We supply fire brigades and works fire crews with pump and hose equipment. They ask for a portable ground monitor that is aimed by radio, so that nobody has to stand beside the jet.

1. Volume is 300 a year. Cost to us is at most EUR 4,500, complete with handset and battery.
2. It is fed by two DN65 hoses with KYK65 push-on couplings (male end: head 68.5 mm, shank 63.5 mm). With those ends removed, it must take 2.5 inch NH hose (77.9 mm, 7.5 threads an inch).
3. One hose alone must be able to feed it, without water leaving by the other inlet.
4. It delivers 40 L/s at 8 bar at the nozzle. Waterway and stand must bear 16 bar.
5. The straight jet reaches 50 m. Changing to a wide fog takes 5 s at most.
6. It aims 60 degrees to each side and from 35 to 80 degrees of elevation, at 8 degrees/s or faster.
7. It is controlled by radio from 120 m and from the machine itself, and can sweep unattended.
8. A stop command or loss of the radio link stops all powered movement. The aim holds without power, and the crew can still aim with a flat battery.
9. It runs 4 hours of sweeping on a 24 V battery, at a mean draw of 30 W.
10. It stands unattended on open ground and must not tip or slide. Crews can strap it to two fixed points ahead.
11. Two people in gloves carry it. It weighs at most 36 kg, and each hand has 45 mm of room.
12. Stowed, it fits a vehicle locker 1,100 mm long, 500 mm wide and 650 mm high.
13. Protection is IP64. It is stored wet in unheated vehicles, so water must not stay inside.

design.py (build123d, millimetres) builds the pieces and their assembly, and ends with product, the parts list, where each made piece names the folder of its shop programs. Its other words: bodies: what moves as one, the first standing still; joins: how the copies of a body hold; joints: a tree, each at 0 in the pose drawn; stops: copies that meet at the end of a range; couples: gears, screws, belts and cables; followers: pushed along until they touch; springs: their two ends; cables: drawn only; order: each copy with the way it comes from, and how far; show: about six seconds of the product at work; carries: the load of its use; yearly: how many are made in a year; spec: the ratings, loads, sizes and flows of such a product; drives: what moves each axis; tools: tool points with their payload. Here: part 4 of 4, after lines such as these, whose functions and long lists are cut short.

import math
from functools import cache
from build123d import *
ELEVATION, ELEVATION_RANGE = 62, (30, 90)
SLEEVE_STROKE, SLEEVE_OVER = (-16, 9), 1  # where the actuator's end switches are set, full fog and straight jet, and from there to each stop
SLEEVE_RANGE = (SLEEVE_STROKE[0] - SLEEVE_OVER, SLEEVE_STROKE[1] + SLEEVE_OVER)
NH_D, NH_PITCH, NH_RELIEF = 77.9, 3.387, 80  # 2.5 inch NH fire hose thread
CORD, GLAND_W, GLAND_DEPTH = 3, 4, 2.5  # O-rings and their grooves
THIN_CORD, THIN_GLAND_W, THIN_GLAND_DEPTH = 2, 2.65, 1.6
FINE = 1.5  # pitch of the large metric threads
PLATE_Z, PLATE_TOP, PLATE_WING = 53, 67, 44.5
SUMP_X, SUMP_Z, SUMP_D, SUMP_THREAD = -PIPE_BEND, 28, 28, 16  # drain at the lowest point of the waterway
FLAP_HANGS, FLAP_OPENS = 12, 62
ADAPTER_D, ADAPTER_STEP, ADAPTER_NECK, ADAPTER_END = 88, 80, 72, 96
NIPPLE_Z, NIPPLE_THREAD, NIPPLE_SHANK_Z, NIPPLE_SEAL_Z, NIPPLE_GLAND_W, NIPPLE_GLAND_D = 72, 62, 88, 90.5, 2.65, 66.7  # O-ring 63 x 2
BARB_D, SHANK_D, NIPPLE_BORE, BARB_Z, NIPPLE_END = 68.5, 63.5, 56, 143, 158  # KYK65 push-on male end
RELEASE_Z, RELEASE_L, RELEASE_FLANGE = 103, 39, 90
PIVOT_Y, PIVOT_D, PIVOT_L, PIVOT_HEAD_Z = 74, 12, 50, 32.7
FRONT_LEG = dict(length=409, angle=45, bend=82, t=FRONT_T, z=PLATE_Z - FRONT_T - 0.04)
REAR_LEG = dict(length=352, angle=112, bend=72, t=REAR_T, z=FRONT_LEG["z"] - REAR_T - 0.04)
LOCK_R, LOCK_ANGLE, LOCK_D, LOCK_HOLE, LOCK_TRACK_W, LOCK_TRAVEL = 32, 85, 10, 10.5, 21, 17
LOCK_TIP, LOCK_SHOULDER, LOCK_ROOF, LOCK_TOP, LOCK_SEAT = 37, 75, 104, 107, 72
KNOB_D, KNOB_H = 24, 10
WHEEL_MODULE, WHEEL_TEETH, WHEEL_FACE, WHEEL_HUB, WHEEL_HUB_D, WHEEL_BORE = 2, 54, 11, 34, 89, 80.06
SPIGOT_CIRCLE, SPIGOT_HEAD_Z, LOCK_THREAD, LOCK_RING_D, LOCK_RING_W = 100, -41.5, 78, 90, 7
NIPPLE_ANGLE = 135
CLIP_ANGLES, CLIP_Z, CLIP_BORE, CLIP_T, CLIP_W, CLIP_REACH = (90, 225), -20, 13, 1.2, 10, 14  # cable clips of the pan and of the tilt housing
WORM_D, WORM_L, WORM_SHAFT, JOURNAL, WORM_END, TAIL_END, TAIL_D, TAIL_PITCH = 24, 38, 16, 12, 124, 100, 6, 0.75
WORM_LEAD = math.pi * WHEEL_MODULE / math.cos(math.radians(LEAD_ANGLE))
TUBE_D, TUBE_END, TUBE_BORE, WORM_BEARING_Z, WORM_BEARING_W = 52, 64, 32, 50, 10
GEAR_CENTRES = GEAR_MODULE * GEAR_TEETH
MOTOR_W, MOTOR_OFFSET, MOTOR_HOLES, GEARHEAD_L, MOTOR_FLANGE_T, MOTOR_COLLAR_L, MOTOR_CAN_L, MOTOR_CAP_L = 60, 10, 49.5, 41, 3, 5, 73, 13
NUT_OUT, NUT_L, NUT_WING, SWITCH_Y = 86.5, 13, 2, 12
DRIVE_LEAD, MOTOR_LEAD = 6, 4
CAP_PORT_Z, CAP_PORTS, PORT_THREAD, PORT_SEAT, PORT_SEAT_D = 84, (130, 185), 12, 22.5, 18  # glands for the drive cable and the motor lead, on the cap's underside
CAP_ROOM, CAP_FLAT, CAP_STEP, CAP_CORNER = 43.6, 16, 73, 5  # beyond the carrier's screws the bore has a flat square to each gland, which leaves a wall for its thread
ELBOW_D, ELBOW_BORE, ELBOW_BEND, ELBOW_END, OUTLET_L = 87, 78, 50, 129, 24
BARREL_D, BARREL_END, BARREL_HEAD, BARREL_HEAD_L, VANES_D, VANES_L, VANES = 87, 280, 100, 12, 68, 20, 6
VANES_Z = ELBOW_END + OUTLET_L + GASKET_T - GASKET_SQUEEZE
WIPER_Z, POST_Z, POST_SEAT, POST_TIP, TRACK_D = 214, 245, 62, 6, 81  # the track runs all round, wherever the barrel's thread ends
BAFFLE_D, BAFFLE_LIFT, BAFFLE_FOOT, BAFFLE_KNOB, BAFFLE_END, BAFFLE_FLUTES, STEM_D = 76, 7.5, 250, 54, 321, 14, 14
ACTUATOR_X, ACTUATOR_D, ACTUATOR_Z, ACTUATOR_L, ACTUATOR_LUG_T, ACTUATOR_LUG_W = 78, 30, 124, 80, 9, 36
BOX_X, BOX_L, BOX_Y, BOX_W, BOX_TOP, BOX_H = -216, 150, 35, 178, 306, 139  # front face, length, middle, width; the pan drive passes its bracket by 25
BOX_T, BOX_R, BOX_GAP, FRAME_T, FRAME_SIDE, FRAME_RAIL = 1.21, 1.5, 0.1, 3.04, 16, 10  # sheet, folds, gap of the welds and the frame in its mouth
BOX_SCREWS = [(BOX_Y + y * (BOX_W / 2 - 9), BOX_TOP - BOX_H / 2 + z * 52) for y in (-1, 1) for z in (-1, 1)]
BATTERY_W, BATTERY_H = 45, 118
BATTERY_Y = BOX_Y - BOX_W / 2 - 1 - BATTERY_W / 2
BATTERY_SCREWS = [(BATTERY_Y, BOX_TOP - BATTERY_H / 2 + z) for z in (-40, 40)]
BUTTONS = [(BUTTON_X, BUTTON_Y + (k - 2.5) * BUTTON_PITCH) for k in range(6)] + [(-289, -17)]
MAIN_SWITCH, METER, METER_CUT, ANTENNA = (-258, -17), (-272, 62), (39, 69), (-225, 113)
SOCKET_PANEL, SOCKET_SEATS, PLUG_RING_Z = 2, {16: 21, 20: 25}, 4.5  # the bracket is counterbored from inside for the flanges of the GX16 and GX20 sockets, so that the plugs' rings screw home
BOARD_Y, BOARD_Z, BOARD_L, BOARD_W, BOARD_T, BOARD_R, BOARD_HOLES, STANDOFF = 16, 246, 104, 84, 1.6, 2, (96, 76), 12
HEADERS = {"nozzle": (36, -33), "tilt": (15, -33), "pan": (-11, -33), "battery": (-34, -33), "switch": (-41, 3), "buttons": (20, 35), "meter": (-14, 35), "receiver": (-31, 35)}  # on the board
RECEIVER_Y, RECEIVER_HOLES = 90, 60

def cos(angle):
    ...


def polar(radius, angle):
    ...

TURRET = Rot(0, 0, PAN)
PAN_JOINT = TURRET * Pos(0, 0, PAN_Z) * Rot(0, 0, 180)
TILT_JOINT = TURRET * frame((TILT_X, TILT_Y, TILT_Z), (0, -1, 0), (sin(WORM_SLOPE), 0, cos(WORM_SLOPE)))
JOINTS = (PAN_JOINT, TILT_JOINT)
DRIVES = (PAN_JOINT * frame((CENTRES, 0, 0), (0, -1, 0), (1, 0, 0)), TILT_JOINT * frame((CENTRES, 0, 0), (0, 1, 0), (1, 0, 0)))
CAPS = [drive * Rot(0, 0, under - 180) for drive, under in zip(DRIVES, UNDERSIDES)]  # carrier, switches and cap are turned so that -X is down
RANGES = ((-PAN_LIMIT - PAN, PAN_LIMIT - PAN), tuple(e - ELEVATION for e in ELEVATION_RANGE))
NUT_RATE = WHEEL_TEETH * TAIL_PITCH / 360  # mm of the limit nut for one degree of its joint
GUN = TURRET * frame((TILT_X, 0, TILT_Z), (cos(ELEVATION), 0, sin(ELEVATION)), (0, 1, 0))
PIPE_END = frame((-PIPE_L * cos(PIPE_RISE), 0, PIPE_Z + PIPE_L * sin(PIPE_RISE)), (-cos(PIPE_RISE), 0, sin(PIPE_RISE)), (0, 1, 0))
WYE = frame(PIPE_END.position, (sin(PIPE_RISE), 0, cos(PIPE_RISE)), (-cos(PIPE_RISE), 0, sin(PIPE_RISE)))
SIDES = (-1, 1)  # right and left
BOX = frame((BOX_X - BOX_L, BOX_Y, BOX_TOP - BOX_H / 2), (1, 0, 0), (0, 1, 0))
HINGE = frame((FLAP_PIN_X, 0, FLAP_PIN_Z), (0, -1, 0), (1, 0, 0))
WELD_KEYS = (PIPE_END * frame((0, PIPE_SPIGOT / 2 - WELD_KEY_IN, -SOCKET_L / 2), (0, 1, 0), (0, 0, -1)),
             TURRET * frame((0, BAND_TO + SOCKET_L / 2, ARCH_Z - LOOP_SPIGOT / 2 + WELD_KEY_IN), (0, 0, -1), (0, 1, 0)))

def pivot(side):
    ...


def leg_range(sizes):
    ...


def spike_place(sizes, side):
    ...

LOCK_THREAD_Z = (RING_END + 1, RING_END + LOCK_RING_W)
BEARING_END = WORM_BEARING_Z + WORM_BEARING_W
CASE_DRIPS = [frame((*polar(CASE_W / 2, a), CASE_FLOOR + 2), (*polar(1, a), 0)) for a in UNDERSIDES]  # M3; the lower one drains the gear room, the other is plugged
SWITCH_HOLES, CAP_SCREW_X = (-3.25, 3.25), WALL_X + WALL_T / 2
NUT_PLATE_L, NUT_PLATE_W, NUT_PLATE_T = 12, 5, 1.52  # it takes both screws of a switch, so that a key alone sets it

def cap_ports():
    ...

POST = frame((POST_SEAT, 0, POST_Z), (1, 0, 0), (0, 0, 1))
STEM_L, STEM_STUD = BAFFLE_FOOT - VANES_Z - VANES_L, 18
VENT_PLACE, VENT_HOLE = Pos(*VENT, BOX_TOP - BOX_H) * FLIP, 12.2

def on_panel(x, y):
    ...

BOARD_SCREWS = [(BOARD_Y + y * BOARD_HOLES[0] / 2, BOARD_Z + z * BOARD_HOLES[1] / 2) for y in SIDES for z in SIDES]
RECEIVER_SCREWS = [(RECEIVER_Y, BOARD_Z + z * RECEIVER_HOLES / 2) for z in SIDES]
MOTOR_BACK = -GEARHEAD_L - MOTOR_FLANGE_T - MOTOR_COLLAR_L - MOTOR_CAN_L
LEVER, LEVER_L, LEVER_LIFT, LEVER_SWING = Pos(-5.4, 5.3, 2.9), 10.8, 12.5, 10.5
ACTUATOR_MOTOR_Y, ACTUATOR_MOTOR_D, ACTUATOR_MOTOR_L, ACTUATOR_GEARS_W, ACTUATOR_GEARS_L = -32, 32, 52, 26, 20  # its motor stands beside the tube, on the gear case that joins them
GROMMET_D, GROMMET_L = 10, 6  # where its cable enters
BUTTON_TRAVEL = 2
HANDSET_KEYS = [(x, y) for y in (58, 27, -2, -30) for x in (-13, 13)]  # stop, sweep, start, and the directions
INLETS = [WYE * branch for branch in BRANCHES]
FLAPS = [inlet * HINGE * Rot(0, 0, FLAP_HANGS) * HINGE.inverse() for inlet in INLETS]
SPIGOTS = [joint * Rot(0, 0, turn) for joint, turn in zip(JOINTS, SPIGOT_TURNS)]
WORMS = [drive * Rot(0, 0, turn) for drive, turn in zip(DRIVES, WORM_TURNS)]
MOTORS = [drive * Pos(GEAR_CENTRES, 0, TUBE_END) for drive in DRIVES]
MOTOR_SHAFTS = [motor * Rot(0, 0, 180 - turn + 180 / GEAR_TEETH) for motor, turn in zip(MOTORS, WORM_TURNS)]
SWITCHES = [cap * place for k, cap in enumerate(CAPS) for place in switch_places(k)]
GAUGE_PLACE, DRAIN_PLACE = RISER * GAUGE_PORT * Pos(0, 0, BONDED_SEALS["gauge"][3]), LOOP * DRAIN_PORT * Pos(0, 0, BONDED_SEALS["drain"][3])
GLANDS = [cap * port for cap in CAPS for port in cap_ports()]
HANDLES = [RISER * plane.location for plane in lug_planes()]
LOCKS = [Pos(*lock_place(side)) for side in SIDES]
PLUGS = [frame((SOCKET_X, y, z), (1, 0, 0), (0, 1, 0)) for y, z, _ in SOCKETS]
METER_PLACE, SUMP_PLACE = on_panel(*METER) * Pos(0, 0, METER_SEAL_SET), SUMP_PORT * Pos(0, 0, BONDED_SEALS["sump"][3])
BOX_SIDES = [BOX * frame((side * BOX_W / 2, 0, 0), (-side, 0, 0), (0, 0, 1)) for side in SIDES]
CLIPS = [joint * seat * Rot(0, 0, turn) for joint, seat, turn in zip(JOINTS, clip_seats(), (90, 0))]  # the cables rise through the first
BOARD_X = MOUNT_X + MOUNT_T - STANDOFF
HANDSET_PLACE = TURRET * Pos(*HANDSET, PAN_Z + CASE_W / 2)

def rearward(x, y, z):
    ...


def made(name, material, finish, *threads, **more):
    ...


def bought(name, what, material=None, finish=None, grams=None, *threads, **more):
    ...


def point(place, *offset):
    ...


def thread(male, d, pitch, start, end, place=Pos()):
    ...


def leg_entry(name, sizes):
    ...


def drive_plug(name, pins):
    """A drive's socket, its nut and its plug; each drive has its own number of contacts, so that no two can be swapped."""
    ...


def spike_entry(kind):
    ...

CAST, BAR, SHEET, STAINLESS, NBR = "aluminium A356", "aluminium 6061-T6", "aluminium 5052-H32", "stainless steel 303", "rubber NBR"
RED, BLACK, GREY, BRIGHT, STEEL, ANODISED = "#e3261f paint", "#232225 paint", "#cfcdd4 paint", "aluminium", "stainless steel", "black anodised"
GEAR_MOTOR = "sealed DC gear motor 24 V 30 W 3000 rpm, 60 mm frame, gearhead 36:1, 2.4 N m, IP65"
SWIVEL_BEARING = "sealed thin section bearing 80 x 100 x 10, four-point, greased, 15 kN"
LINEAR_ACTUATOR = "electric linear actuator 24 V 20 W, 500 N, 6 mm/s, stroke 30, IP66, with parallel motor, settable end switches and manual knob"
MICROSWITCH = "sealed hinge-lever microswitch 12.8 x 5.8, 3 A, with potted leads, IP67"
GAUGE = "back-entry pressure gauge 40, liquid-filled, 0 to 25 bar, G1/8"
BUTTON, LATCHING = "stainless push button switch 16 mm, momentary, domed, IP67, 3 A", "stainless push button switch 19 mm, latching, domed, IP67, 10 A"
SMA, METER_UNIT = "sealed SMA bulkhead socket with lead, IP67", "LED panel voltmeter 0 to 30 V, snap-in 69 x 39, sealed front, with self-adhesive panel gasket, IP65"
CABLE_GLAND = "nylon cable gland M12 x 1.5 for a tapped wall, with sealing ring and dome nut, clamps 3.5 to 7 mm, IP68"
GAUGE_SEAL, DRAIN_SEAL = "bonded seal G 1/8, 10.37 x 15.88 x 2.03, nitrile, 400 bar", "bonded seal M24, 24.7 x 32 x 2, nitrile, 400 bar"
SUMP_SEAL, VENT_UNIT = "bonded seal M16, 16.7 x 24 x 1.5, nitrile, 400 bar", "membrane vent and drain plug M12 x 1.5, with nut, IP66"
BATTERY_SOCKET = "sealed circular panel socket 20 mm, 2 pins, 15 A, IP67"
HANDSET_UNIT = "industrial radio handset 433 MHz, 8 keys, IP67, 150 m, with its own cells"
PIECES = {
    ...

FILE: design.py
    **made("Coupling nipple", BAR, BRIGHT, thread(True, NIPPLE_THREAD, FINE, NIPPLE_Z, NIPPLE_SHANK_Z - 3)),
    **made("Release sleeve", BAR, BRIGHT),
    **leg_entry("Right front leg", FRONT_LEG),
    **leg_entry("Left front leg", FRONT_LEG),
    **leg_entry("Right rear leg", REAR_LEG),
    **leg_entry("Left rear leg", REAR_LEG),
    **spike_entry("front"),
    **spike_entry("rear"),
    **spike_entry("tail"),
    **made("Lock guide", "brass C360", "nickel", thread(True, 16, FINE, PLATE_Z + 0.5 - LOCK_SEAT, -2.5)),
    **made("Lock pin", "stainless steel 420", STEEL, thread(True, 5, 0.8, 1.6, KNOB_H, Pos(0, 0, LOCK_TOP - LOCK_TIP))),
    **made("Lock spring", "stainless steel 304", STEEL),
    **made("Lock knob", BAR, BRIGHT, thread(False, 5, 0.8, 0, KNOB_H)),
    **made("Spigot", BAR, BRIGHT, thread(True, LOCK_THREAD, FINE, *LOCK_THREAD_Z)),
    **made("Gear housing", CAST, RED),
    **made("Worm wheel", "phosphor bronze", "bronze"),
    **made("Lock ring", BAR, BRIGHT, thread(False, LOCK_THREAD, FINE, 0, LOCK_RING_W)),
    **made("Worm", "stainless steel 420", STEEL, thread(True, TAIL_D, TAIL_PITCH, -TAIL_END, -BEARING_END - 4)),
    **made("Transfer case", BAR, RED),
    **made("Spur gear", "steel C45", "blackened steel"),
    **made("Case lid", SHEET, RED),
    **made("Switch carrier", BAR, BRIGHT),
    **made("Limit nut", "brass C360", "brass", thread(False, TAIL_D, TAIL_PITCH, -NUT_L, 0)),
    **made("Switch nut plate", "stainless steel 304", STEEL, *[thread(False, 2, 0.4, 0, NUT_PLATE_T, Pos(x, 0)) for x in SWITCH_HOLES]),
    **made("Switch cap", "acetal (POM)", "white plastic", *[thread(False, PORT_THREAD, FINE, 0, CAP_FLAT - PORT_SEAT, port) for port in cap_ports()]),
    **made("Shaft coupling", BAR, BLACK),
    **made("Extension shaft", STAINLESS, STEEL),
    **made("Shaft bracket", SHEET, BLACK),
    **made("Riser bend", CAST, RED),
    **made("Loop bend", CAST, RED),
    **made("Handle core", BAR, BRIGHT),
    **made("Grip", "rubber EPDM", "#3a3639 rubber"),
    **made("Outlet elbow", CAST, RED, thread(True, NH_D, NH_PITCH, ELBOW_END + 6, ELBOW_END + OUTLET_L)),
    **made("Nozzle barrel", BAR, ANODISED, thread(False, NH_D, NH_PITCH, ELBOW_END, VANES_Z - 8)),
    **made("Stream vanes", BAR, ANODISED, thread(False, 10, 1.5, 0, VANES_L)),
    **made("Baffle stem", STAINLESS, STEEL, thread(True, 10, 1.5, -STEM_STUD, -3), thread(True, 10, 1.5, STEM_L + 3, STEM_L + STEM_STUD)),
    **made("Baffle", BAR, ANODISED, thread(False, 10, 1.5, BAFFLE_FOOT, BAFFLE_FOOT + STEM_STUD + 3)),
    **made("Pattern sleeve", BAR, ANODISED, thread(False, 10, 1.5, BARREL_D / 2 - POST_SEAT, 0, POST)),
    **made("Actuator post", STAINLESS, STEEL, thread(True, 10, 1.5, BARREL_D / 2 + 1 - POST_SEAT, -3)),
    **made("Box bracket", SHEET, BLACK),
    **made("Control box", SHEET, GREY),
    **made("Box gasket", "foam", "black foam"),
    **made("Controller board", "FR4", "green plastic"),
    **made("Cap gasket", "foam", "black foam"),
    **made("Box side", SHEET, GREY),
    **made("Box frame", SHEET, GREY),
    **made("Weld key", BAR, RED),
    **bought("Collar wire", "square retaining wire 2.5 x 2.5, soft stainless, 270 long", "stainless steel 304", STEEL, 13, flexible=True),
    **bought("Rear guide ring", "slit guide ring 87 x 83.9 x 4, PTFE with bronze", "PTFE", "brown plastic", 5, flexible=True),
    **bought("Front guide ring", "slit guide ring 100 x 96.9 x 4, PTFE with bronze", "PTFE", "brown plastic", 6, flexible=True),
    **bought("Post clip", "DIN6799 8", "stainless spring steel 301", STEEL),
    **bought("Worm shim", "bearing shim ring 26 x 32, 0.3 to 0.7 thick, picked to suit", "spring steel", "bright steel", 1),
    **bought("Cable clip", "black P-clip for a 13 mm bundle, nylon, hole 4.4", "PA6", "black plastic", 1),
    **{name: {"bought": size, "material": "stainless steel 304", "finish": STEEL} for name, size in {
        "Spigot screw": "ISO4762 M6x12", "Case screw": "ISO4762 M4x16", "Motor screw": "ISO4762 M4x50", "Lid screw": "ISO10642 M4x12", "Carrier screw": "ISO4762 M3x12", "Switch screw": "ISO4762 M2x14",
        "Cap screw": "ISO7380 M3x8", "Bracket screw": "ISO4762 M5x12", "Handle bolt": "ISO4017 M10x30", "Handle washer": "ISO7089 M10", "Pad screw": "ISO4762 M8x16",
        "Box screw": "ISO7380 M4x14", "Clip screw": "ISO7380 M4x10", "Battery screw": "ISO7380 M5x12", "Board screw": "ISO7380 M3x6", "Clinch nut": "CLINCH M4", "Pivot nut": "ISO7040 M10",
        "Drip plug": "ISO4026 M3x3", "Leg washer": "ISO7089 M12", "Pivot washer": "ISO7089 M10", "Pad washer": "ISO7089 M8", "Bracket washer": "ISO7089 M5"}.items()},
    **{name: {"bought": f"ORING {bore}x{CORD}", "material": NBR} for name, bore in {"Seat seal": 71, "Spigot seal": 71, "Water seal": 75, "Sleeve wiper": 82, "Sleeve seal": 95}.items()},
    **{name: {"bought": f"ORING {bore}x{THIN_CORD}", "material": NBR} for name, bore in {"Nipple seal": 63, "Backup seal": 75, "Dust seal": 83.5, "Flange seal": 112.5}.items()},
    "Flange screw": {"bought": "ISO4762 M8x20", "material": "stainless steel 304", "finish": RED},  # their heads are touched in with paint
    **bought("Cap washer", "NYLON M3"),
    **bought("Gauge seal ring", GAUGE_SEAL, "zinc steel", "zinc steel", 1.24),
    **bought("Gauge seal", GAUGE_SEAL, NBR, "black rubber", 0.09),
    **bought("Drain seal ring", DRAIN_SEAL, "zinc steel", "zinc steel", 3.39),
    **bought("Drain seal", DRAIN_SEAL, NBR, "black rubber", 0.27),
    **bought("Sump seal ring", SUMP_SEAL, "zinc steel", "zinc steel", 1.9),
    **bought("Sump seal", SUMP_SEAL, NBR, "black rubber", 0.15),
    **bought("Stop dowel", "hardened dowel pin 8 m6 x 28, steel, ISO 8734", "hardened steel, 60 HRC", "ground steel", 11),
    **bought("Seat pin", "slotted spring pin ISO 8752 2 x 10, heavy duty, stainless", "stainless spring steel 301", STEEL, 0.15),
    **bought("Spigot pin", "slotted spring pin ISO 8752 4 x 12, heavy duty, stainless", "stainless spring steel 301", STEEL, 0.75),
    **bought("Flap pin", "slotted spring pin ISO 8752 3 x 20, heavy duty, stainless", "stainless spring steel 301", STEEL, 0.7),
    **bought("Standoff", "blind clinch standoff M3 x 12, zinc-plated steel", "zinc steel", "zinc steel", 1.1, thread(False, 3, 0.5, STANDOFF, STANDOFF - 5)),
    **bought("Box spacer", "round spacer M4 x 2, bore 4.3, outside 8, nylon", "PA6", "black plastic", 0.08),
    **bought("Leg pivot", "shoulder screw ISO 7379 12 x 50, M10, 12.9, zinc flake coated", "alloy steel 42CrMo4", "zinc steel", 67, thread(True, 10, 1.5, -PIVOT_L - 3, -PIVOT_L - 16)),
    **bought("Anchor eye", "rotating eye bolt M10, 400 kg in every direction, zinc flake coated", "alloy steel 42CrMo4", "zinc steel", 93, thread(True, 10, 1.5, 0, -17)),
    **bought("Strap plate", "self-adhesive warning plate 130 x 56 x 0.8: NO WATER UNTIL BOTH STRAPS ARE TIGHT", SHEET, "#f2c21a paint", 16),
    **bought("Grease nipple", "straight cone-head grease nipple M6", "zinc steel", "zinc steel", 3, thread(True, 6, 1, -5.5, 0)),
    **bought("Swivel inner ring", SWIVEL_BEARING, "bearing steel", "ground steel", 62.5),
    **bought("Swivel outer ring", SWIVEL_BEARING, "bearing steel", "ground steel", 73),
    **bought("Swivel balls", SWIVEL_BEARING, "steel balls in a brass cage", "brass", 19.3),
    **bought("Wheel key", "round-ended key DIN 6885, 6 x 6 x 25", "steel C45", "bright steel", 6.7),
    **bought("Gear key", "round-ended key DIN 6885, 3 x 3 x 10", "steel C45", "bright steel", 0.66),
    **bought("Worm inner ring", "BEARING 6201"),  # with a seal on each side
    **bought("Worm outer ring", "BEARING 6201"),
    **bought("Gearhead", GEAR_MOTOR, "aluminium A380", BLACK, 270),
    **bought("Motor flange", GEAR_MOTOR, "aluminium A380", BRIGHT, 40),
    **bought("Motor", GEAR_MOTOR, "mild steel S235", BLACK, 560),
    **bought("Motor end shield", GEAR_MOTOR, "aluminium A380", BRIGHT, 45),
    **bought("Motor shaft", GEAR_MOTOR, "steel C45", "bright steel", 35),
    **bought("Shaft seal", "shaft seal 10 x 18 x 4, NBR", NBR, "black rubber", 2),
    **bought("Limit switch", MICROSWITCH, "pbt", "black plastic", 1),
    **bought("Switch lever", MICROSWITCH, "stainless spring steel 301", STEEL, 0.1),
    **bought("Cable gland", CABLE_GLAND, "PA6", "light grey plastic", 3.5, thread(True, PORT_THREAD, FINE, 1, -7)),
    **bought("Gland seal", CABLE_GLAND, NBR, "black rubber", 0.1),
    **bought("Handwheel", "two-spoke handwheel 120 with fold-away handle, bore 10", "PA6-GF30", "black plastic", 170),
    **bought("Pan handwheel", "flat two-spoke handwheel 120 without handle, bore 10", "PA6-GF30", "black plastic", 125),
    **bought("Spring pin", "slotted spring pin ISO 8752 3 x 24, heavy duty, stainless", "stainless spring steel 301", STEEL, 0.8),
    **bought("Shaft bush", "flanged composite bush 10 x 12 x 7, flange 18", "mild steel strip with sintered bronze and PTFE lining", "tin-plated steel", 2.9),
    **bought("Gauge", GAUGE, "stainless steel 304", "chrome", 85, thread(True, 9.73, 0.907, 0, -12)),
    **bought("Gauge plug", GAUGE, NBR, "black rubber", 0.25),
    **bought("Gauge dial", GAUGE, "aluminium", "white paint", 1.5),
    **bought("Gauge pointer", GAUGE, "aluminium", "black paint", 0.15),
    **bought("Drain valve", "automatic drain valve M24 x 1.5, 16 bar, shuts above 0.5 bar", BAR, ANODISED, 30, thread(True, 24, FINE, 0, -16)),
    **bought("Sump valve", "automatic drain valve M16 x 1.5, 16 bar, shuts above 0.5 bar", BAR, ANODISED, 11, thread(True, SUMP_THREAD, FINE, 0, -10)),
    **bought("Actuator", LINEAR_ACTUATOR, "aluminium 6063-T6", BRIGHT, 330, thread(True, 12, 1, 0, -17)),
    **bought("Actuator knob", LINEAR_ACTUATOR, "PA6", "black plastic", 12),
    **bought("Actuator rod", LINEAR_ACTUATOR, "stainless steel 304", STEEL, 40),
    **bought("Actuator nut", LINEAR_ACTUATOR, "stainless steel 304", STEEL, 5, thread(False, 12, 1, 0, 5)),
    **bought("Battery", "lithium-ion battery pack 24 V 6 Ah, 15 A, cased, IP65, with protection board and thermistor", SHEET, GREY, 950, *[thread(False, 5, 0.8, 0, -9, Pos(0, z - BOX_TOP + BATTERY_H / 2)) for _, z in BATTERY_SCREWS]),
    **bought("Receiver", "radio receiver module 433 MHz, 5 V 0.2 W, serial output and two switched outputs: run, which drops on loss of the link, and go, which drops from the stop key to the start key", "FR4", "green plastic", 25),
    **drive_plug("Nozzle", 2),
    **drive_plug("Tilt", 5),
    **drive_plug("Pan", 6),
    **bought("Battery socket", BATTERY_SOCKET, "zinc", "nickel", 15, thread(True, 20, 1, 0, 11.5)),
    **bought("Battery socket nut", BATTERY_SOCKET, "zinc", "nickel", 2, thread(False, 20, 1, 0, 2)),
    **bought("Battery plug", "sealed circular cable plug 20 mm, 2 contacts, keyed, 15 A, IP67", "zinc", "nickel", 36, thread(False, 20, 1, PLUG_RING_Z, 11.6)),
    **bought("Box vent", VENT_UNIT, "PA6", "grey plastic", 2, thread(True, 12, FINE, 0, -7)),
    **bought("Box vent nut", VENT_UNIT, "PA6", "grey plastic", 0.6, thread(False, 12, FINE, 0, 4)),
    **bought("Push button", BUTTON, "stainless steel 304", STEEL, 13.7, thread(True, 16, 1, 0, -15)),
    **bought("Button head", BUTTON, "stainless steel 304", STEEL, 2.3),
    **bought("Button nut", BUTTON, "nickel brass", "nickel", 2.4, thread(False, 16, 1, 0, 3)),
    **bought("Main switch", LATCHING, "stainless steel 304", STEEL, 19, thread(True, 19, 1, 0, -15)),
    **bought("Main switch head", LATCHING, "stainless steel 304", STEEL, 3.5),
    **bought("Main switch nut", LATCHING, "nickel brass", "nickel", 3.5, thread(False, 19, 1, 0, 3)),
    **bought("Voltmeter", METER_UNIT, "ABS", "#7a757d plastic", 26),
    **bought("Voltmeter window", METER_UNIT, "acrylic", "#3c1c24 plastic", 2),
    **bought("Voltmeter gasket", METER_UNIT, "foam", "black foam", 0.3),
    **bought("Antenna socket", SMA, "brass", "brass", 4, thread(True, 6.35, 0.706, -BOX_T, 9)),
    **bought("Antenna nut", SMA, "brass", "brass", 0.4, thread(False, 6.35, 0.706, 0, 2)),
    **bought("Antenna", "whip antenna 433 MHz with knuckle, SMA", "TPE", "black plastic", 16, thread(False, 6.35, 0.706, 3, 9.5)),
    **bought("Handset", HANDSET_UNIT, "PA6-GF30", "#f47a20 plastic", 250),
    **bought("Handset stop key", HANDSET_UNIT, "silicone", "#e02a30 plastic", 1),
    **bought("Handset start key", HANDSET_UNIT, "silicone", "#2f9a62 plastic", 1),
    **bought("Handset key", HANDSET_UNIT, "silicone", "black plastic", 1),
}


def way(place, x=0, y=0, z=1):
    return [round(v, 5) for v in ((place * Pos(x, y, z)).position - place.position).normalized()]


def share(part, parts, **counts):
    """The copies of one joint, inlet or side, where each of them has so many of each piece."""
    return [f"{name.replace('_', ' ')}-{part * count + k + 1}" for name, count in counts.items() for k in range(count)] if part < parts else []


def one(k, **counts):
    return share(k, 2, **counts)


def each(name, first, last=None):
    return [f"{name}-{k}" for k in range(first, (last or first) + 1)]


def put(names, place=Pos(), travel=40, toward=(0, 0, 1), **more):
    return {"put": [names] if isinstance(names, str) else names, "from": way(place, *toward), "travel": travel, **more}


def led(names, place, *moves):
    """A step of several straight moves, given in the axes of a place."""
    return {"put": [names] if isinstance(names, str) else names, "path": [[round(v, 3) for v in (place * Pos(*move)).position - place.position] for move in moves]}


def first(name):
    return {"put": [name]}


def group(name, *steps):
    return {"group": name, "steps": list(steps)}


def joint(name, kind, on, place, limits=None, toward=(0, 0, 1), moves=None, **more):
    return {"name": name, "type": kind, "on": on, "moves": moves or name, "at": point(place), "axis": way(place, *toward), **({"range": list(limits)} if limits else {}), **more}


def stop(name, at, *between):
    return {"joint": name, "at": at, "between": list(between)}


AXES, HANDS, BACK, OUT, SIDEWAYS = ("pan", "tilt"), ("right", "left"), (0, 0, -1), (1, 0, 0), (0, 1, 0)
LEGS = [(f"{hand} {end} leg", k, sizes) for end, sizes in (("front", FRONT_LEG), ("rear", REAR_LEG)) for k, hand in enumerate(HANDS)]
LEVERS = [f"{axis} {end} switch" for axis, ends in zip(AXES, (("right", "left"), ("down", "up"))) for end in ends]
RELEASE_RANGE = (ADAPTER_END - RELEASE_Z, BARB_Z - RELEASE_Z - RELEASE_L)
COMMANDS = [f"{command} button" for command in ("left", "right", "up", "down", "jet", "fog", "sweep")]
HANDSET_AWAY, PICKED_UP = 320, (0, 1, 0.4)
PANEL_COUNT, MOUNTS = len(BUTTONS), len(BOARD_SCREWS + RECEIVER_SCREWS)
PLUG_NAMES = ("Nozzle", "Tilt", "Pan", "Battery")


def fixed_side(k):
    return one(k, Gear_housing=1, Stop_dowel=1, Grease_nipple=1, Cable_clip=1, Clip_screw=1, Water_seal=1, Backup_seal=1, Flange_seal=1,
               Swivel_outer_ring=2, Swivel_balls=2, Worm_outer_ring=2, Worm_shim=1, Transfer_case=1, Drip_plug=1, Case_screw=4, Gearhead=1, Motor_flange=1, Motor=1, Motor_end_shield=1,
               Motor_screw=4, Case_lid=1, Shaft_seal=1, Lid_screw=4, Switch_carrier=1, Carrier_screw=4, Limit_switch=2, Switch_screw=4, Switch_nut_plate=2, Cap_gasket=1, Switch_cap=1,
               Cable_gland=2, Gland_seal=2, Cap_washer=1, Cap_screw=1, Flange_screw=4)


BODIES = {
    "base": ["Base-1"],
    "turret": [*fixed_side(0), *fixed_side(1), "Riser bend-1", "Loop bend-1", "Weld key-2", "Shaft bracket-1", "Shaft bush-1", *share(0, 1, Bracket_washer=2, Bracket_screw=2, Handle_core=2, Grip=2, Handle_washer=2, Handle_bolt=2),
               "Gauge seal ring-1", "Gauge seal-1", "Gauge-1", "Gauge plug-1", "Gauge dial-1", "Drain seal ring-1", "Drain seal-1", "Drain valve-1"],
    "pointer": ["Gauge pointer-1"],
    "main switch": ["Main switch head-1"],
    **{name: each("Button head", k + 1) for k, name in enumerate(COMMANDS)},
    "gun": [*one(1, Spigot=1, Spigot_pin=1, Spigot_screw=6, Spigot_seal=1, Dust_seal=1, Swivel_inner_ring=2, Wheel_key=1, Worm_wheel=1, Lock_ring=1), "Outlet elbow-1", "Nozzle barrel-1", "Hose gasket-3", "Sleeve wiper-1",
            "Sleeve seal-1", "Rear guide ring-1", "Front guide ring-1", "Stream vanes-1", "Baffle stem-1", "Baffle-1", "Actuator-1", "Actuator knob-1", "Actuator nut-1"],
    "sleeve": ["Pattern sleeve-1", "Actuator post-1", "Post clip-1", "Actuator rod-1"],
    "pan worm": [*one(0, Worm=1, Worm_inner_ring=2, Spur_gear=1, Gear_key=1), "Pan handwheel-1", "Spring pin-1"],
    "tilt worm": [*one(1, Worm=1, Worm_inner_ring=2, Spur_gear=1, Gear_key=1), "Handwheel-1", *each("Spring pin", 2, 4), "Shaft coupling-1", "Extension shaft-1"],
    **{f"{axis} motor": [f"Motor shaft-{k + 1}", f"Spur gear-{k + 3}", f"Gear key-{k + 3}"] for k, axis in enumerate(AXES)},
    **{f"{axis} limit": one(k, Limit_nut=1) for k, axis in enumerate(AXES)},
    **{name: each("Switch lever", k + 1) for k, name in enumerate(LEVERS)},
    **{name: [f"{name.capitalize()}-1", f"{name.split()[1].capitalize()} spike-{k + 1}"] for name, k, _ in LEGS},
    **{f"{hand} lock": one(k, Lock_pin=1, Lock_knob=1) for k, hand in enumerate(HANDS)},
    **{f"{hand} flap": one(k, Flap=1, Flap_facing=1) for k, hand in enumerate(HANDS)},
    **{f"{hand} release": one(k, Release_sleeve=1) for k, hand in enumerate(HANDS)},
    "handset": ["Handset-1", "Handset stop key-1", "Handset start key-1", *each("Handset key", 1, len(HANDSET_KEYS) - 2)],
}

# Lock rings, coupling nipples, spikes, lock knobs, baffle, stem, actuator post, drip plugs and all screws without a locking nut are set with threadlocker,
# and each transfer case and its lid are bedded on liquid gasket; they are listed as screwed only
# The welds are TIG seams, watertight; the weld keys are plug-welded from outside
JOINS = [
    ["Weld key-1", "Base-1", "weld"], ["Weld key-2", "Riser bend-1", "weld"], ["Spigot pin-1", "Base-1", "press"], ["Spigot pin-2", "Outlet elbow-1", "press"],
    ["Box frame-1", "Control box-1", "weld"], *[[side, other, "weld"] for side in each("Box side", 1, 2) for other in ("Control box-1", "Box frame-1")],
    ["Base-1", "Inlet Y-1", "weld"], ["Riser bend-1", "Loop bend-1", "weld"], ["Shaft bush-1", "Shaft bracket-1", "press"], ["Stream vanes-1", "Nozzle barrel-1", "press"],
    ["Voltmeter-1", "Control box-1", "snap"], ["Voltmeter window-1", "Voltmeter-1", "glue"], ["Voltmeter gasket-1", "Voltmeter-1", "glue"], ["Gauge plug-1", "Gauge-1", "press"],
    *[[f"{a}-{k}", f"{b}-{k}", how] for k in (1, 2) for a, b, how in (("Flap facing", "Flap", "glue"), ("Flap pin", "Flap seat", "press"), ("Stop dowel", "Gear housing", "press"),
                                                                     ("Shaft seal", "Case lid", "press"), ("Grip", "Handle core", "press"))],
    *[[pin, "Inlet Y-1", "press"] for pin in each("Seat pin", 1, 2)],
    ["Strap plate-1", "Control box-1", "glue"],
    ["Spring pin-1", "Worm-1", "press"], ["Spring pin-2", "Worm-2", "press"], ["Spring pin-3", "Extension shaft-1", "press"], ["Spring pin-4", "Extension shaft-1", "press"],
    *[[nut, "Box frame-1", "press"] for nut in each("Clinch nut", 1, len(BOX_SCREWS))],
    *[[post, "Box bracket-1", "press"] for post in each("Standoff", 1, MOUNTS)],  # clinched: their heads, which sink flush into the sheet, are left out
    *[[key, "Handset-1", "press"] for key in BODIES["handset"][1:]],  # the keys belong to the bought handset, and spring back in it
]

MOVES = [
    joint("pan", "hinge", "base", PAN_JOINT, RANGES[0], moves="turret"),
    joint("tilt", "hinge", "turret", TILT_JOINT, RANGES[1], moves="gun"),
    joint("pattern", "slide", "gun", GUN * Pos(0, 0, POST_Z), SLEEVE_RANGE, moves="sleeve"),
    *[joint(f"{axis} worm", "hinge", "turret", drive) for axis, drive in zip(AXES, DRIVES)],
    *[joint(f"{axis} motor", "hinge", "turret", motor) for axis, motor in zip(AXES, MOTORS)],
    *[joint(f"{axis} limit", "slide", "turret", drive * Pos(0, 0, -NUT_OUT), (-high * NUT_RATE, -low * NUT_RATE), BACK) for axis, drive, (low, high) in zip(AXES, DRIVES, RANGES)],
    *[joint(name, "hinge", "turret", switch * LEVER, (0, LEVER_SWING), BACK) for name, switch in zip(LEVERS, SWITCHES)],
    *[joint(f"{hand} lock", "slide", "base", lock * Pos(0, 0, LOCK_SEAT), (0, LOCK_TRAVEL)) for hand, lock in zip(HANDS, LOCKS)],
    *[joint(name, "hinge", "base", Pos(*pivot(SIDES[k]), sizes["z"]), leg_range(sizes), (0, 0, SIDES[k]), after={f"{HANDS[k]} lock": LOCK_TRAVEL},
            holds_by=[f"Lock pin-{k + 1}", f"{name.capitalize()}-1"]) for name, k, sizes in LEGS],
    *[joint(f"{hand} flap", "hinge", "base", inlet * HINGE, (-FLAP_HANGS, FLAP_OPENS - FLAP_HANGS), holds_by="load") for hand, inlet in zip(HANDS, INLETS)],
    *[joint(f"{hand} release", "slide", "base", inlet * Pos(0, 0, RELEASE_Z), RELEASE_RANGE, holds_by="hand") for hand, inlet in zip(HANDS, INLETS)],
    *[joint(name, "slide", "base", on_panel(*place), (0, BUTTON_TRAVEL), BACK) for name, place in zip([*COMMANDS, "main switch"], [*BUTTONS, MAIN_SWITCH])],
    joint("pointer", "hinge", "turret", GAUGE_PLACE, (0, 270), BACK, holds_by="load"),
    joint("handset", "slide", "turret", HANDSET_PLACE, (0, HANDSET_AWAY), PICKED_UP, loose=True),  # it lies on the pan drive until the operator carries it off
]

STOPS = [
    *[stop("pattern", end, "Actuator post-1", "Nozzle barrel-1") for end in SLEEVE_RANGE],
    *[stop(f"{hand} lock", end, f"{piece}-{k + 1}", f"Lock guide-{k + 1}") for k, hand in enumerate(HANDS) for end, piece in ((0, "Lock knob"), (LOCK_TRAVEL, "Lock pin"))],
    *[stop(name, end, f"{name.capitalize()}-1", "Base-1") for name, _, sizes in LEGS for end in leg_range(sizes)],
    *[stop(f"{hand} flap", -FLAP_HANGS, f"Flap facing-{k + 1}", f"Flap seat-{k + 1}") for k, hand in enumerate(HANDS)],
    *[stop(f"{hand} release", end, f"Release sleeve-{k + 1}", f"{piece}-{k + 1}") for k, hand in enumerate(HANDS) for end, piece in zip(RELEASE_RANGE, ("Coupling adapter", "Coupling nipple"))],
]

COUPLES = [couple for k, axis in enumerate(AXES) for couple in (
    {"follows": f"{axis} worm", "drive": axis, "ratio": -WHEEL_TEETH, "between": one(k, Worm=1, Worm_wheel=1)},
    {"follows": f"{axis} motor", "drive": f"{axis} worm", "ratio": -1, "between": [f"Spur gear-{k + 3}", f"Spur gear-{k + 1}"]},
    {"follows": f"{axis} limit", "drive": f"{axis} worm", "ratio": TAIL_PITCH / 360, "between": one(k, Limit_nut=1, Worm=1)})]


def inlet_steps(k):
    n, inlet = k + 1, INLETS[k]
    return [group(f"check valve {n}", first(f"Flap seat-{n}"), put(f"Seat seal-{n}", inlet, 20, BACK), group(f"flap {n}", first(f"Flap-{n}"), put(f"Flap facing-{n}", FLAPS[k], 10)),
                  put(f"@flap {n}", inlet, 30, BACK), put(f"Flap pin-{n}", inlet * HINGE, 30)),
            put(f"Seat pin-{n}", inlet, 12), put(f"@check valve {n}", inlet, 60), put(f"Swivel collar-{n}", inlet, 60),
            {"put": [f"Collar wire-{n}"], "in_place": "wound"},
            put(f"Hose gasket-{n}", inlet, 40), put(f"Coupling adapter-{n}", inlet, 40), put(f"Nipple seal-{n}", inlet, 15),
            group(f"male end {n}", first(f"Coupling nipple-{n}"), put(f"Release sleeve-{n}", inlet, 80, BACK)), put(f"@male end {n}", inlet, 40)]


def leg_steps(k):
    n, legs = k + 1, [(name.capitalize(), sizes) for name, side, sizes in LEGS if side == k]
    return [group(f"lock {n}", first(f"Lock guide-{n}"), put(f"Lock spring-{n}", travel=50, toward=BACK), put(f"Lock pin-{n}", travel=70, toward=BACK), put(f"Lock knob-{n}", travel=20)), put(f"@lock {n}"),
            *[step for name, sizes in legs for step in (put(f"{name}-1", toward=BACK), put(f"{name.split()[1].capitalize()} spike-{n}", spike_place(sizes, SIDES[k]), 20, BACK))],
            put(f"Leg washer-{n}", travel=10, toward=BACK), put(f"Leg pivot-{n}", travel=70, toward=BACK), put(f"Pivot washer-{n}", travel=20), put(f"Pivot nut-{n}", travel=20)]


def swivel_steps(k):
    n, axis, drive = k + 1, JOINTS[k], DRIVES[k]
    bearing = lambda i: share(2 * k + i, 4, Swivel_inner_ring=1, Swivel_outer_ring=1, Swivel_balls=1)
    journal = lambda i: share(2 * k + i, 4, Worm_inner_ring=1, Worm_outer_ring=1)
    return [put(f"Spigot pin-{n}", axis, 15), group(f"spigot {n}", first(f"Spigot-{n}"), put(f"Spigot seal-{n}", axis, 15, BACK), put(f"Dust seal-{n}", axis, 95)), put(f"@spigot {n}", axis, 30), put(one(k, Spigot_screw=6), axis, 100),
            group(f"housing {n}", first(f"Gear housing-{n}"), put(f"Stop dowel-{n}", axis, 30, BACK), put(f"Grease nipple-{n}", axis, 15, (*polar(1, NIPPLE_ANGLE), 0))), put(f"@housing {n}", axis, 100),
            put(bearing(0), axis, 90), led(f"Wheel key-{n}", SPIGOTS[k], (5, 0, 0), (0, 0, 70)), put(f"Worm wheel-{n}", axis, 80), put(bearing(1), axis, 50), put(f"Lock ring-{n}", axis, 40),
            put(f"Worm-{n}", drive, 170, lead=WORM_LEAD, at=point(drive)), put(journal(0), drive, 60, BACK), put(journal(1), drive, 85), put(f"Worm shim-{n}", drive, 50, BACK),
            put(f"Cable clip-{n}", CLIPS[k], 10), put(f"Clip screw-{n}", CLIPS[k], 12)]


def bend_seals(k):
    return [put(f"{seal} seal-{k + 1}", JOINTS[k], 45, BACK) for seal in ("Water", "Backup", "Flange")]

def drive_steps(k):
    """With the joint on its right or lower hard stop, nut and loose carrier are spun on together until the nut's outer face is flush with the worm's tip, to the nearest turn.
    The carrier is then screwed down with its wall on top, and each switch is set in its slots."""
    n, drive, cap = k + 1, DRIVES[k], CAPS[k]
    switch = lambda i, side: (put(share(i, 4, Limit_switch=1, Switch_lever=1), cap, 20, (0, side, 0)), put(share(i, 4, Switch_nut_plate=1), SWITCHES[i], 6), put(share(i, 4, Switch_screw=2), SWITCHES[i], 15, BACK))
    motor = one(k, Gearhead=1, Motor_flange=1, Motor=1, Motor_end_shield=1, Motor_shaft=1)
    return [group(f"limit {n}", first(f"Switch carrier-{n}"), put(f"Limit nut-{n}", drive, 30, BACK)), put(f"@limit {n}", drive, 42, BACK, lead=TAIL_PITCH, at=point(drive)),
            put(one(k, Carrier_screw=4), drive, 50, BACK), *switch(2 * k + 1, -1), *switch(2 * k, 1),
            group(f"cap {n}", first(f"Switch cap-{n}"), *[put(share(i, 4, Cable_gland=1, Gland_seal=1), GLANDS[i], 12) for i in (2 * k, 2 * k + 1)]),
            put(f"Cap gasket-{n}", drive, 45, BACK), put(f"@cap {n}", drive, 45, BACK), put(f"Cap washer-{n}", drive, 5, BACK), put(f"Cap screw-{n}", drive, 15, BACK),
            group(f"case {n}", first(f"Transfer case-{n}"), put(f"Drip plug-{n}", drive * CASE_DRIPS[1 - k], 6), put(motor, drive, 40, BACK), put(one(k, Motor_screw=4), drive, 100, BACK)), put(f"@case {n}", drive, 70), put(one(k, Case_screw=4), drive, 75),
            led(f"Gear key-{n + 2}", MOTOR_SHAFTS[k], (3, 0, 0), (0, 0, 25)), put(f"Spur gear-{n + 2}", drive, 25), led(f"Gear key-{n}", WORMS[k], (3, 0, 0), (0, 0, 50)), put(f"Spur gear-{n}", drive, 55),
            group(f"lid {n}", first(f"Case lid-{n}"), put(f"Shaft seal-{n}", drive, 10)), put(f"@lid {n}", drive, 40), put(one(k, Lid_screw=4), drive, 20)]


ORDER = [
    first("Base-1"), put("Weld key-1", WELD_KEYS[0], 10), put("Inlet Y-1", PIPE_END, 30), put(["Sump seal ring-1", "Sump seal-1"], SUMP_PLACE, 10), put("Sump valve-1", SUMP_PLACE, 15),
    put("Tail spike-1", WYE, 20, BACK), put("Anchor eye-1", travel=25, toward=OUT),
    *leg_steps(0), *leg_steps(1), *inlet_steps(0), *inlet_steps(1),
    *swivel_steps(0), *drive_steps(0), put("Pan handwheel-1", DRIVES[0], 30), put("Spring pin-1", WORMS[0], 30, SIDEWAYS),
    group("tilt unit", first("Outlet elbow-1"), *swivel_steps(1), *drive_steps(1)),
    group("loop", first("Riser bend-1"), put("Weld key-2", WELD_KEYS[1], 12), put("Loop bend-1", TURRET, 30, (0, -1, 0)), *bend_seals(0), *bend_seals(1),
          put(["Drain seal ring-1", "Drain seal-1"], DRAIN_PLACE, 10), put("Drain valve-1", DRAIN_PLACE, 20),
          put("@tilt unit", TILT_JOINT, 200, BACK), put(one(1, Flange_screw=4), TILT_JOINT, 25)),
    put("@loop", travel=60), put(one(0, Flange_screw=4), travel=25),
    put("Shaft coupling-1", DRIVES[1], 30), put("Spring pin-2", WORMS[1], 30, SIDEWAYS),
    group("steady", first("Shaft bracket-1"), put("Shaft bush-1", DRIVES[1], 15)), put("@steady", DRIVES[1], 20), put(each("Bracket washer", 1, 2), DRIVES[1], 10), put(each("Bracket screw", 1, 2), DRIVES[1], 20),
    put("Extension shaft-1", DRIVES[1], 150), put("Spring pin-3", WORMS[1], 30, SIDEWAYS), put("Handwheel-1", DRIVES[1], 30), put("Spring pin-4", WORMS[1], 30, SIDEWAYS),
    *[step for k, handle in enumerate(HANDLES) for step in (group(f"handle {k + 1}", first(f"Handle core-{k + 1}"), put(f"Grip-{k + 1}", handle, 110)), put(f"@handle {k + 1}", handle, 20),
                                                            put(f"Handle washer-{k + 1}", handle, 10, BACK), put(f"Handle bolt-{k + 1}", handle, 35, BACK))],
    put(["Gauge seal ring-1", "Gauge seal-1"], GAUGE_PLACE, 10), put(["Gauge-1", "Gauge plug-1", "Gauge dial-1", "Gauge pointer-1"], GAUGE_PLACE, 20),
    group("nozzle", first("Nozzle barrel-1"), put("Front guide ring-1", GUN, 25), put("Sleeve seal-1", GUN, 20), put("Sleeve wiper-1", GUN, 95, BACK), put("Rear guide ring-1", GUN, 90, BACK),
          put("Pattern sleeve-1", GUN, 190, BACK),
          put("Stream vanes-1", GUN, 50, BACK), put("Baffle stem-1", GUN, 160), put("Baffle-1", GUN, 70), put("Hose gasket-3", GUN, 35, BACK)),
    put("@nozzle", GUN, 35), put("Actuator post-1", GUN, 30, OUT), put(["Actuator-1", "Actuator knob-1", "Actuator rod-1", "Actuator nut-1"], GUN, 45, OUT), put("Post clip-1", GUN, 15, BACK),
    group("box", first("Control box-1"), *[put(f"Box side-{k + 1}", side, 10, BACK) for k, side in enumerate(BOX_SIDES)], put("Box frame-1", BOX, 10),
          *[led(share(k, 2, Clinch_nut=2), Pos(), (-4, 0, 0), (0, -20 * side, 0), (20, 0, 0)) for k, side in enumerate(SIDES)],
          put("Box vent-1", VENT_PLACE, 15), led("Box vent nut-1", Pos(), (0, 0, 30), (0, -15, 0), (60, 0, 0)),
          *[step for k in range(PANEL_COUNT) for step in (put(share(k, PANEL_COUNT, Push_button=1, Button_head=1)), led(f"Button nut-{k + 1}", Pos(), (0, 0, -40), (BOX_L, 0, 0)))],
          put(["Main switch-1", "Main switch head-1"]), led("Main switch nut-1", Pos(), (0, 0, -40), (BOX_L, 0, 0)), put(["Voltmeter-1", "Voltmeter window-1", "Voltmeter gasket-1"], travel=30),
          led("Antenna socket-1", Pos(), (0, 0, -10.5), (0, -20, 0), (0, 0, -15), (25, 0, 0)), put("Antenna nut-1", travel=15), put("Antenna-1", travel=15),
          put("Strap plate-1", travel=20, toward=(-1, 0, 0))),
    group("controls", first("Box bracket-1"), put(each("Standoff", 1, MOUNTS), travel=20, toward=OUT), put(["Controller board-1", "Receiver-1"], travel=20, toward=(-1, 0, 0)),
          put(each("Board screw", 1, MOUNTS), travel=15, toward=(-1, 0, 0)), put([f"{plug} socket-1" for plug in PLUG_NAMES], travel=20, toward=(-1, 0, 0)),
          put([f"{plug} socket nut-1" for plug in PLUG_NAMES], travel=15, toward=OUT),
          put("Box gasket-1", travel=40, toward=(-1, 0, 0)), put(each("Box spacer", 1, len(BOX_SCREWS)), travel=10, toward=(-1, 0, 0)), put("@box", toward=(-1, 0, 0)),
          put(each("Box screw", 1, len(BOX_SCREWS)), travel=15, toward=OUT),
          put("Battery-1", travel=20, toward=(-1, 0, 0)), put(each("Battery screw", 1, 2), travel=15, toward=OUT)),
    put("@controls", travel=200), put(each("Pad washer", 1, 2), travel=10), put(each("Pad screw", 1, 2), travel=20), put([f"{plug} plug-1" for plug in PLUG_NAMES], travel=12, toward=OUT),
    put(BODIES["handset"], TURRET, HANDSET_AWAY, PICKED_UP),
]


def via(body, place, *spots):
    """Points of a cable, each with its heading, in the axes of a place."""
    return [[body, point(place, *spot[:3]), way(place, *spot[3:])] for spot in spots]


def cable(d, *runs, finish="black rubber"):
    return {"d": d, "finish": finish, "through": [spot for run in runs for spot in run]}


def from_plug(k):
    return via("base", PLUGS[k], (0, 0, 30, 0, 0, 1), (0, 0, 41, 0, 0, 1))


def through_clip(k, angle):
    """A cable in the clip of a housing, at this angle in the bundle."""
    x, z = polar((CLIP_BORE - DRIVE_LEAD) / 2, angle)
    return via("turret", CLIPS[k], *[(CLIP_REACH + x, y, CLIP_BORE / 2 + CLIP_T + z, 0, 1, 0) for y in (-CLIP_W, CLIP_W)])


def into_cap(k):
    return via("turret", GLANDS[2 * k], (0, 0, 24, 0, 0, -1), (0, 0, -7, 0, 0, -1))


def onto_board(header, pin=0):
    x, y = HEADERS[header]
    return via("base", BOARD, (x + pin, y, 18, 0, 0, -1), (x + pin, y, BOARD_T, 0, 0, -1))


def drive_wires(k):
    """The motor lead, which hangs below its gland, and the cores inside the cap, where they are spliced in adhesive-lined sleeves."""
    (inlet, outlet), end = GLANDS[2 * k:2 * k + 2], TUBE_END + MOTOR_BACK - MOTOR_CAP_L + 2
    loop = ([(20, -62, -88, 1, 0, -0.3), (48, -42, -96, 0.5, 0.8, 0)], [(-62, 14, -90, 0, 1, -0.3), (-36, 46, -98, 1, 0.4, 0), (26, 36, -98, 1, -0.4, 0)])[k]
    split = via("turret", inlet, (0, 0, -7, 0, 0, -1))
    return [cable(MOTOR_LEAD, via("turret", outlet, (0, 0, -7, 0, 0, 1), (0, 0, 23, 0, 0, 1)), via("turret", DRIVES[k], *loop, (GEAR_CENTRES + MOTOR_OFFSET, 20 * SIDES[k], end, 0, 0, 1))),
            cable(1.5, split, via("turret", outlet, (0, 0, -7, 0, 0, 1)), finish="red plastic"),
            *[cable(1, split, via("turret", switch, (x, -4, 8, 0, 0, -1), (x, -4, 5, 0, 0, -1)), finish="blue plastic") for switch in SWITCHES[2 * k:2 * k + 2] for x in (-4, 4)]]


BOARD = rearward(BOARD_X, BOARD_Y, BOARD_Z)
RECEIVER = rearward(BOARD_X, RECEIVER_Y, BOARD_Z)

# Supply: 24 V, 15 A from the battery, through its own plug, the 10 A fuse and the main switch, to the voltmeter and the 5 V, 1 A converter for controller and receiver, and on through the stop relay K1 to the three drivers.
# On the board, the battery's lead (J1, XT30), the main switch's (J2, Mega-Fit) and the actuator's (J5, VH) have plugs of three series, so that none fits another's header.
# Pan motor (1.9 A, limited to 3.4 A): driver U3, with its two limit switches on inputs PC0 and PC1, by the five cores of plug 3, whose sixth contact stays empty.
# Tilt motor (the same): driver U4, with its two limit switches on PC2 and PC3, by the five cores of plug 2.
# Pattern actuator (0.8 A, limited to 1.5 A, with end switches of its own): driver U5, by plug 1.
# The seven buttons go to inputs through 47k, the receiver to the serial port. K1 is held in by the receiver's go output, in series with either its run output or the panel's latch; the controller can reach none of them.
# A fresh press of any button sets the latch, so all seven work without the handset; it is cleared while the link is up, by the stop key and at power-on, so a stuck button holds nothing in.
# So the handset's stop key, whatever is pressed on the panel, loss of the link and the main switch each cut the drives. The worms hold without brakes.
# The drive cables hang in a service loop from the clamps of their plugs to the clip on the pan housing; from there on they turn with the turret.
CABLES = [
    cable(DRIVE_LEAD, from_plug(0), via("base", Pos(), (-146, -62, 168, 0.4, -1, -0.4), (-92, -108, 144, 1, -0.5, -0.2)), via("turret", TURRET, (10, -126, 134, 1, 0, 0.2), (38, -102, 176, -0.2, 0.5, 1)), through_clip(0, 30),
          via("turret", TURRET, (44, -80, 250, 1, 0, -0.2), (74, -76, 196, 0.4, 0, -1), (132, -70, 156, 1, 0, -0.1)), through_clip(1, 0),
          via("turret", TURRET, (222, -40, 188, 0.1, 1, 0), (192, 84, 200, -0.4, 0.8, 0.5)), via("gun", GUN, (100, -30, 40, -0.1, -0.2, 1), (ACTUATOR_X, ACTUATOR_MOTOR_Y, ACTUATOR_Z - GROMMET_L, 0, 0, 1))),
    cable(DRIVE_LEAD, from_plug(1), via("base", Pos(), (-148, -20, 170, 0.4, -1, -0.3), (-84, -90, 156, 1, -0.6, -0.2)), via("turret", TURRET, (4, -114, 142, 1, 0, 0.2), (26, -100, 178, -0.2, 0.5, 1)), through_clip(0, 150),
          via("turret", TURRET, (42, -88, 256, 1, 0, -0.2), (74, -84, 194, 0.4, 0, -1), (132, -77, 156, 1, 0, -0.1)), through_clip(1, 180), via("turret", TURRET, (232, -53, 218, 0.3, 0.1, 1)), into_cap(1)),
    cable(DRIVE_LEAD, from_plug(2), via("base", Pos(), (-142, 8, 166, 0.6, -1, -0.2), (-70, -72, 150, 1, -0.6, -0.3)), via("turret", TURRET, (-2, -90, 132, 1, 0, 0.2), (20, -80, 174, -0.1, 0.2, 1)), through_clip(0, 270),
          via("turret", TURRET, (6, -98, 260, -0.3, -1, 0), (-1, -121, 232, -0.1, 0, -1), (-8, -103, 207, -0.3, 1, -0.2)), into_cap(0)),
    cable(5, via("base", Pos(), (BOX_X - 14, BATTERY_Y, BOX_TOP - BATTERY_H, 0, 0, -1), (BOX_X - 12, -50, 158, 0, 1, 0), (BOX_X - 12, 52, 158, 0, 1, -0.1), (-198, 92, 152, 1, 0.2, 0.1), (-158, 80, 168, 0.2, -1, 0.6)),
          via("base", PLUGS[3], (0, 0, 41, 0, 0, -1), (0, 0, 30, 0, 0, -1))),
    *drive_wires(0), *drive_wires(1),
    *[cable(3, via("base", plug, (0, 0, -11, 0, 0, -1), (0, 0, -22, 0, 0, -1)), onto_board(header), finish="red plastic") for plug, header in zip(PLUGS, HEADERS)],
    *[cable(1.6, via("base", on_panel(*MAIN_SWITCH), (tab, 0, -32, 0, 0, -1)), onto_board("switch", pin), finish="red plastic") for tab, pin in ((-4, -2.85), (4, 2.85))],
    *[cable(1, via("base", on_panel(*place), (tab, 0, -32, 0, 0, -1), (tab + 22, 0, -46, 1, 0, 0)), onto_board("buttons", pin), finish="blue plastic")
      for k, place in enumerate(BUTTONS) for tab, pin in ((-4, 8.75), (4, 6.25 - 2.5 * k))],
    *[cable(1, via("base", METER_PLACE, (side * 4, 0, -22, 0, 0, -1)), onto_board("meter", side * 1.25), finish="red plastic") for side in SIDES],
    cable(2, via("base", RECEIVER, (6, 18, 12, 0, 0, 1)), onto_board("receiver"), finish="grey plastic"),
    cable(1.8, via("base", RECEIVER, (-6, 18, 12, 0, 0, 1)), via("base", on_panel(*ANTENNA), (0, 0, -16, 0, 0, 1), (0, 0, -10, 0, 0, 1))),
]

# At work, 40 L/s at 8 bar leave the nozzle with a reaction of 1,600 N; stand, swivels and anchor eye are sized for twice that, at the 16 bar that the waterway may take.
JET_REACTION = 3200
SPEC = {
    "grams": 28000, "volts": 24, "ip": 64,
    "watts": 30, "run_hours": 4,  # the mean while it sweeps; all three drives at once draw 110 W
    "flows": [{"of": "water", "bar": 16, "in": point(inlet, 0, 0, NIPPLE_END - 4), "out": point(GUN, 0, (BAFFLE_D + BARREL_HEAD) / 4, BARREL_END + 6), "open": {f"{hand} flap": FLAP_OPENS - FLAP_HANGS}, "bore": 5}
              for hand, inlet in zip(HANDS, INLETS)],
    "loads": [{"in": "Base-1", "bar": 16}, {"in": "Inlet Y-1", "bar": 16}, {"in": "Loop bend-1", "bar": 16}, {"on": "Grip-1", "newtons": 300, "way": [0, 0, 1]},
              {"on": "Anchor eye-1", "newtons": round(JET_REACTION * cos(ELEVATION_RANGE[0])), "way": [1, 0, 0]}],
}

product = {
    "name": "Portable radio-controlled fire monitor",
    "yearly": 300,
    "pieces": PIECES,
    "bodies": BODIES,
    "joins": JOINS,
    "joints": MOVES,
    "stops": STOPS,
    "couples": COUPLES,
    "followers": [{"joint": name, "between": [f"Switch lever-{k + 1}", f"Limit nut-{k // 2 + 1}"], "toward": -1} for k, name in enumerate(LEVERS)],
    "springs": [{"copy": f"Lock spring-{k + 1}", "from": [f"{hand} lock", point(lock, 0, 0, LOCK_SHOULDER)], "to": ["base", point(lock, 0, 0, LOCK_ROOF)]} for k, (hand, lock) in enumerate(zip(HANDS, LOCKS))],
    # 2.4 N m (4.3 at the current limit) and 83 rpm from the gearhead, through the 54:1 worm at 42%, which locks itself
    "drives": [*[{"joint": axis, "by": one(k, Gearhead=1, Motor_shaft=1), "rated": 54, "peak": 97, "speed": 9.2} for k, axis in enumerate(AXES)],
               {"joint": "pattern", "by": ["Actuator-1", "Actuator rod-1"], "rated": 500, "peak": 750, "speed": 6}],
    "tools": [{"on": "Baffle-1", "at": point(GUN, 0, 0, BAFFLE_END), "payload_kg": 1.5}],  # the water in the elbow and nozzle
    "order": ORDER,
    "show": [{"move": {"handset": HANDSET_AWAY}, "seconds": 0.5}, {"move": {"tilt": RANGES[1][0], "pattern": SLEEVE_STROKE[1]}, "seconds": 1.2}, {"move": {"pan": RANGES[0][0] + 15}, "seconds": 1.2}, {"move": {"pan": RANGES[0][1] - 15, "tilt": -10}, "seconds": 1.8},
             {"move": {"pattern": SLEEVE_STROKE[0], "tilt": 15}, "seconds": 0.9}, {"move": {"pan": 0, "tilt": 0, "pattern": 0}, "seconds": 1.1}],
    "cables": CABLES,
    "carries": [{"on": ["Outlet elbow-1"], "newtons": JET_REACTION}],  # with the jet upright; lower down, the spikes and the straps at the eye take the level share
    "spec": SPEC,
}
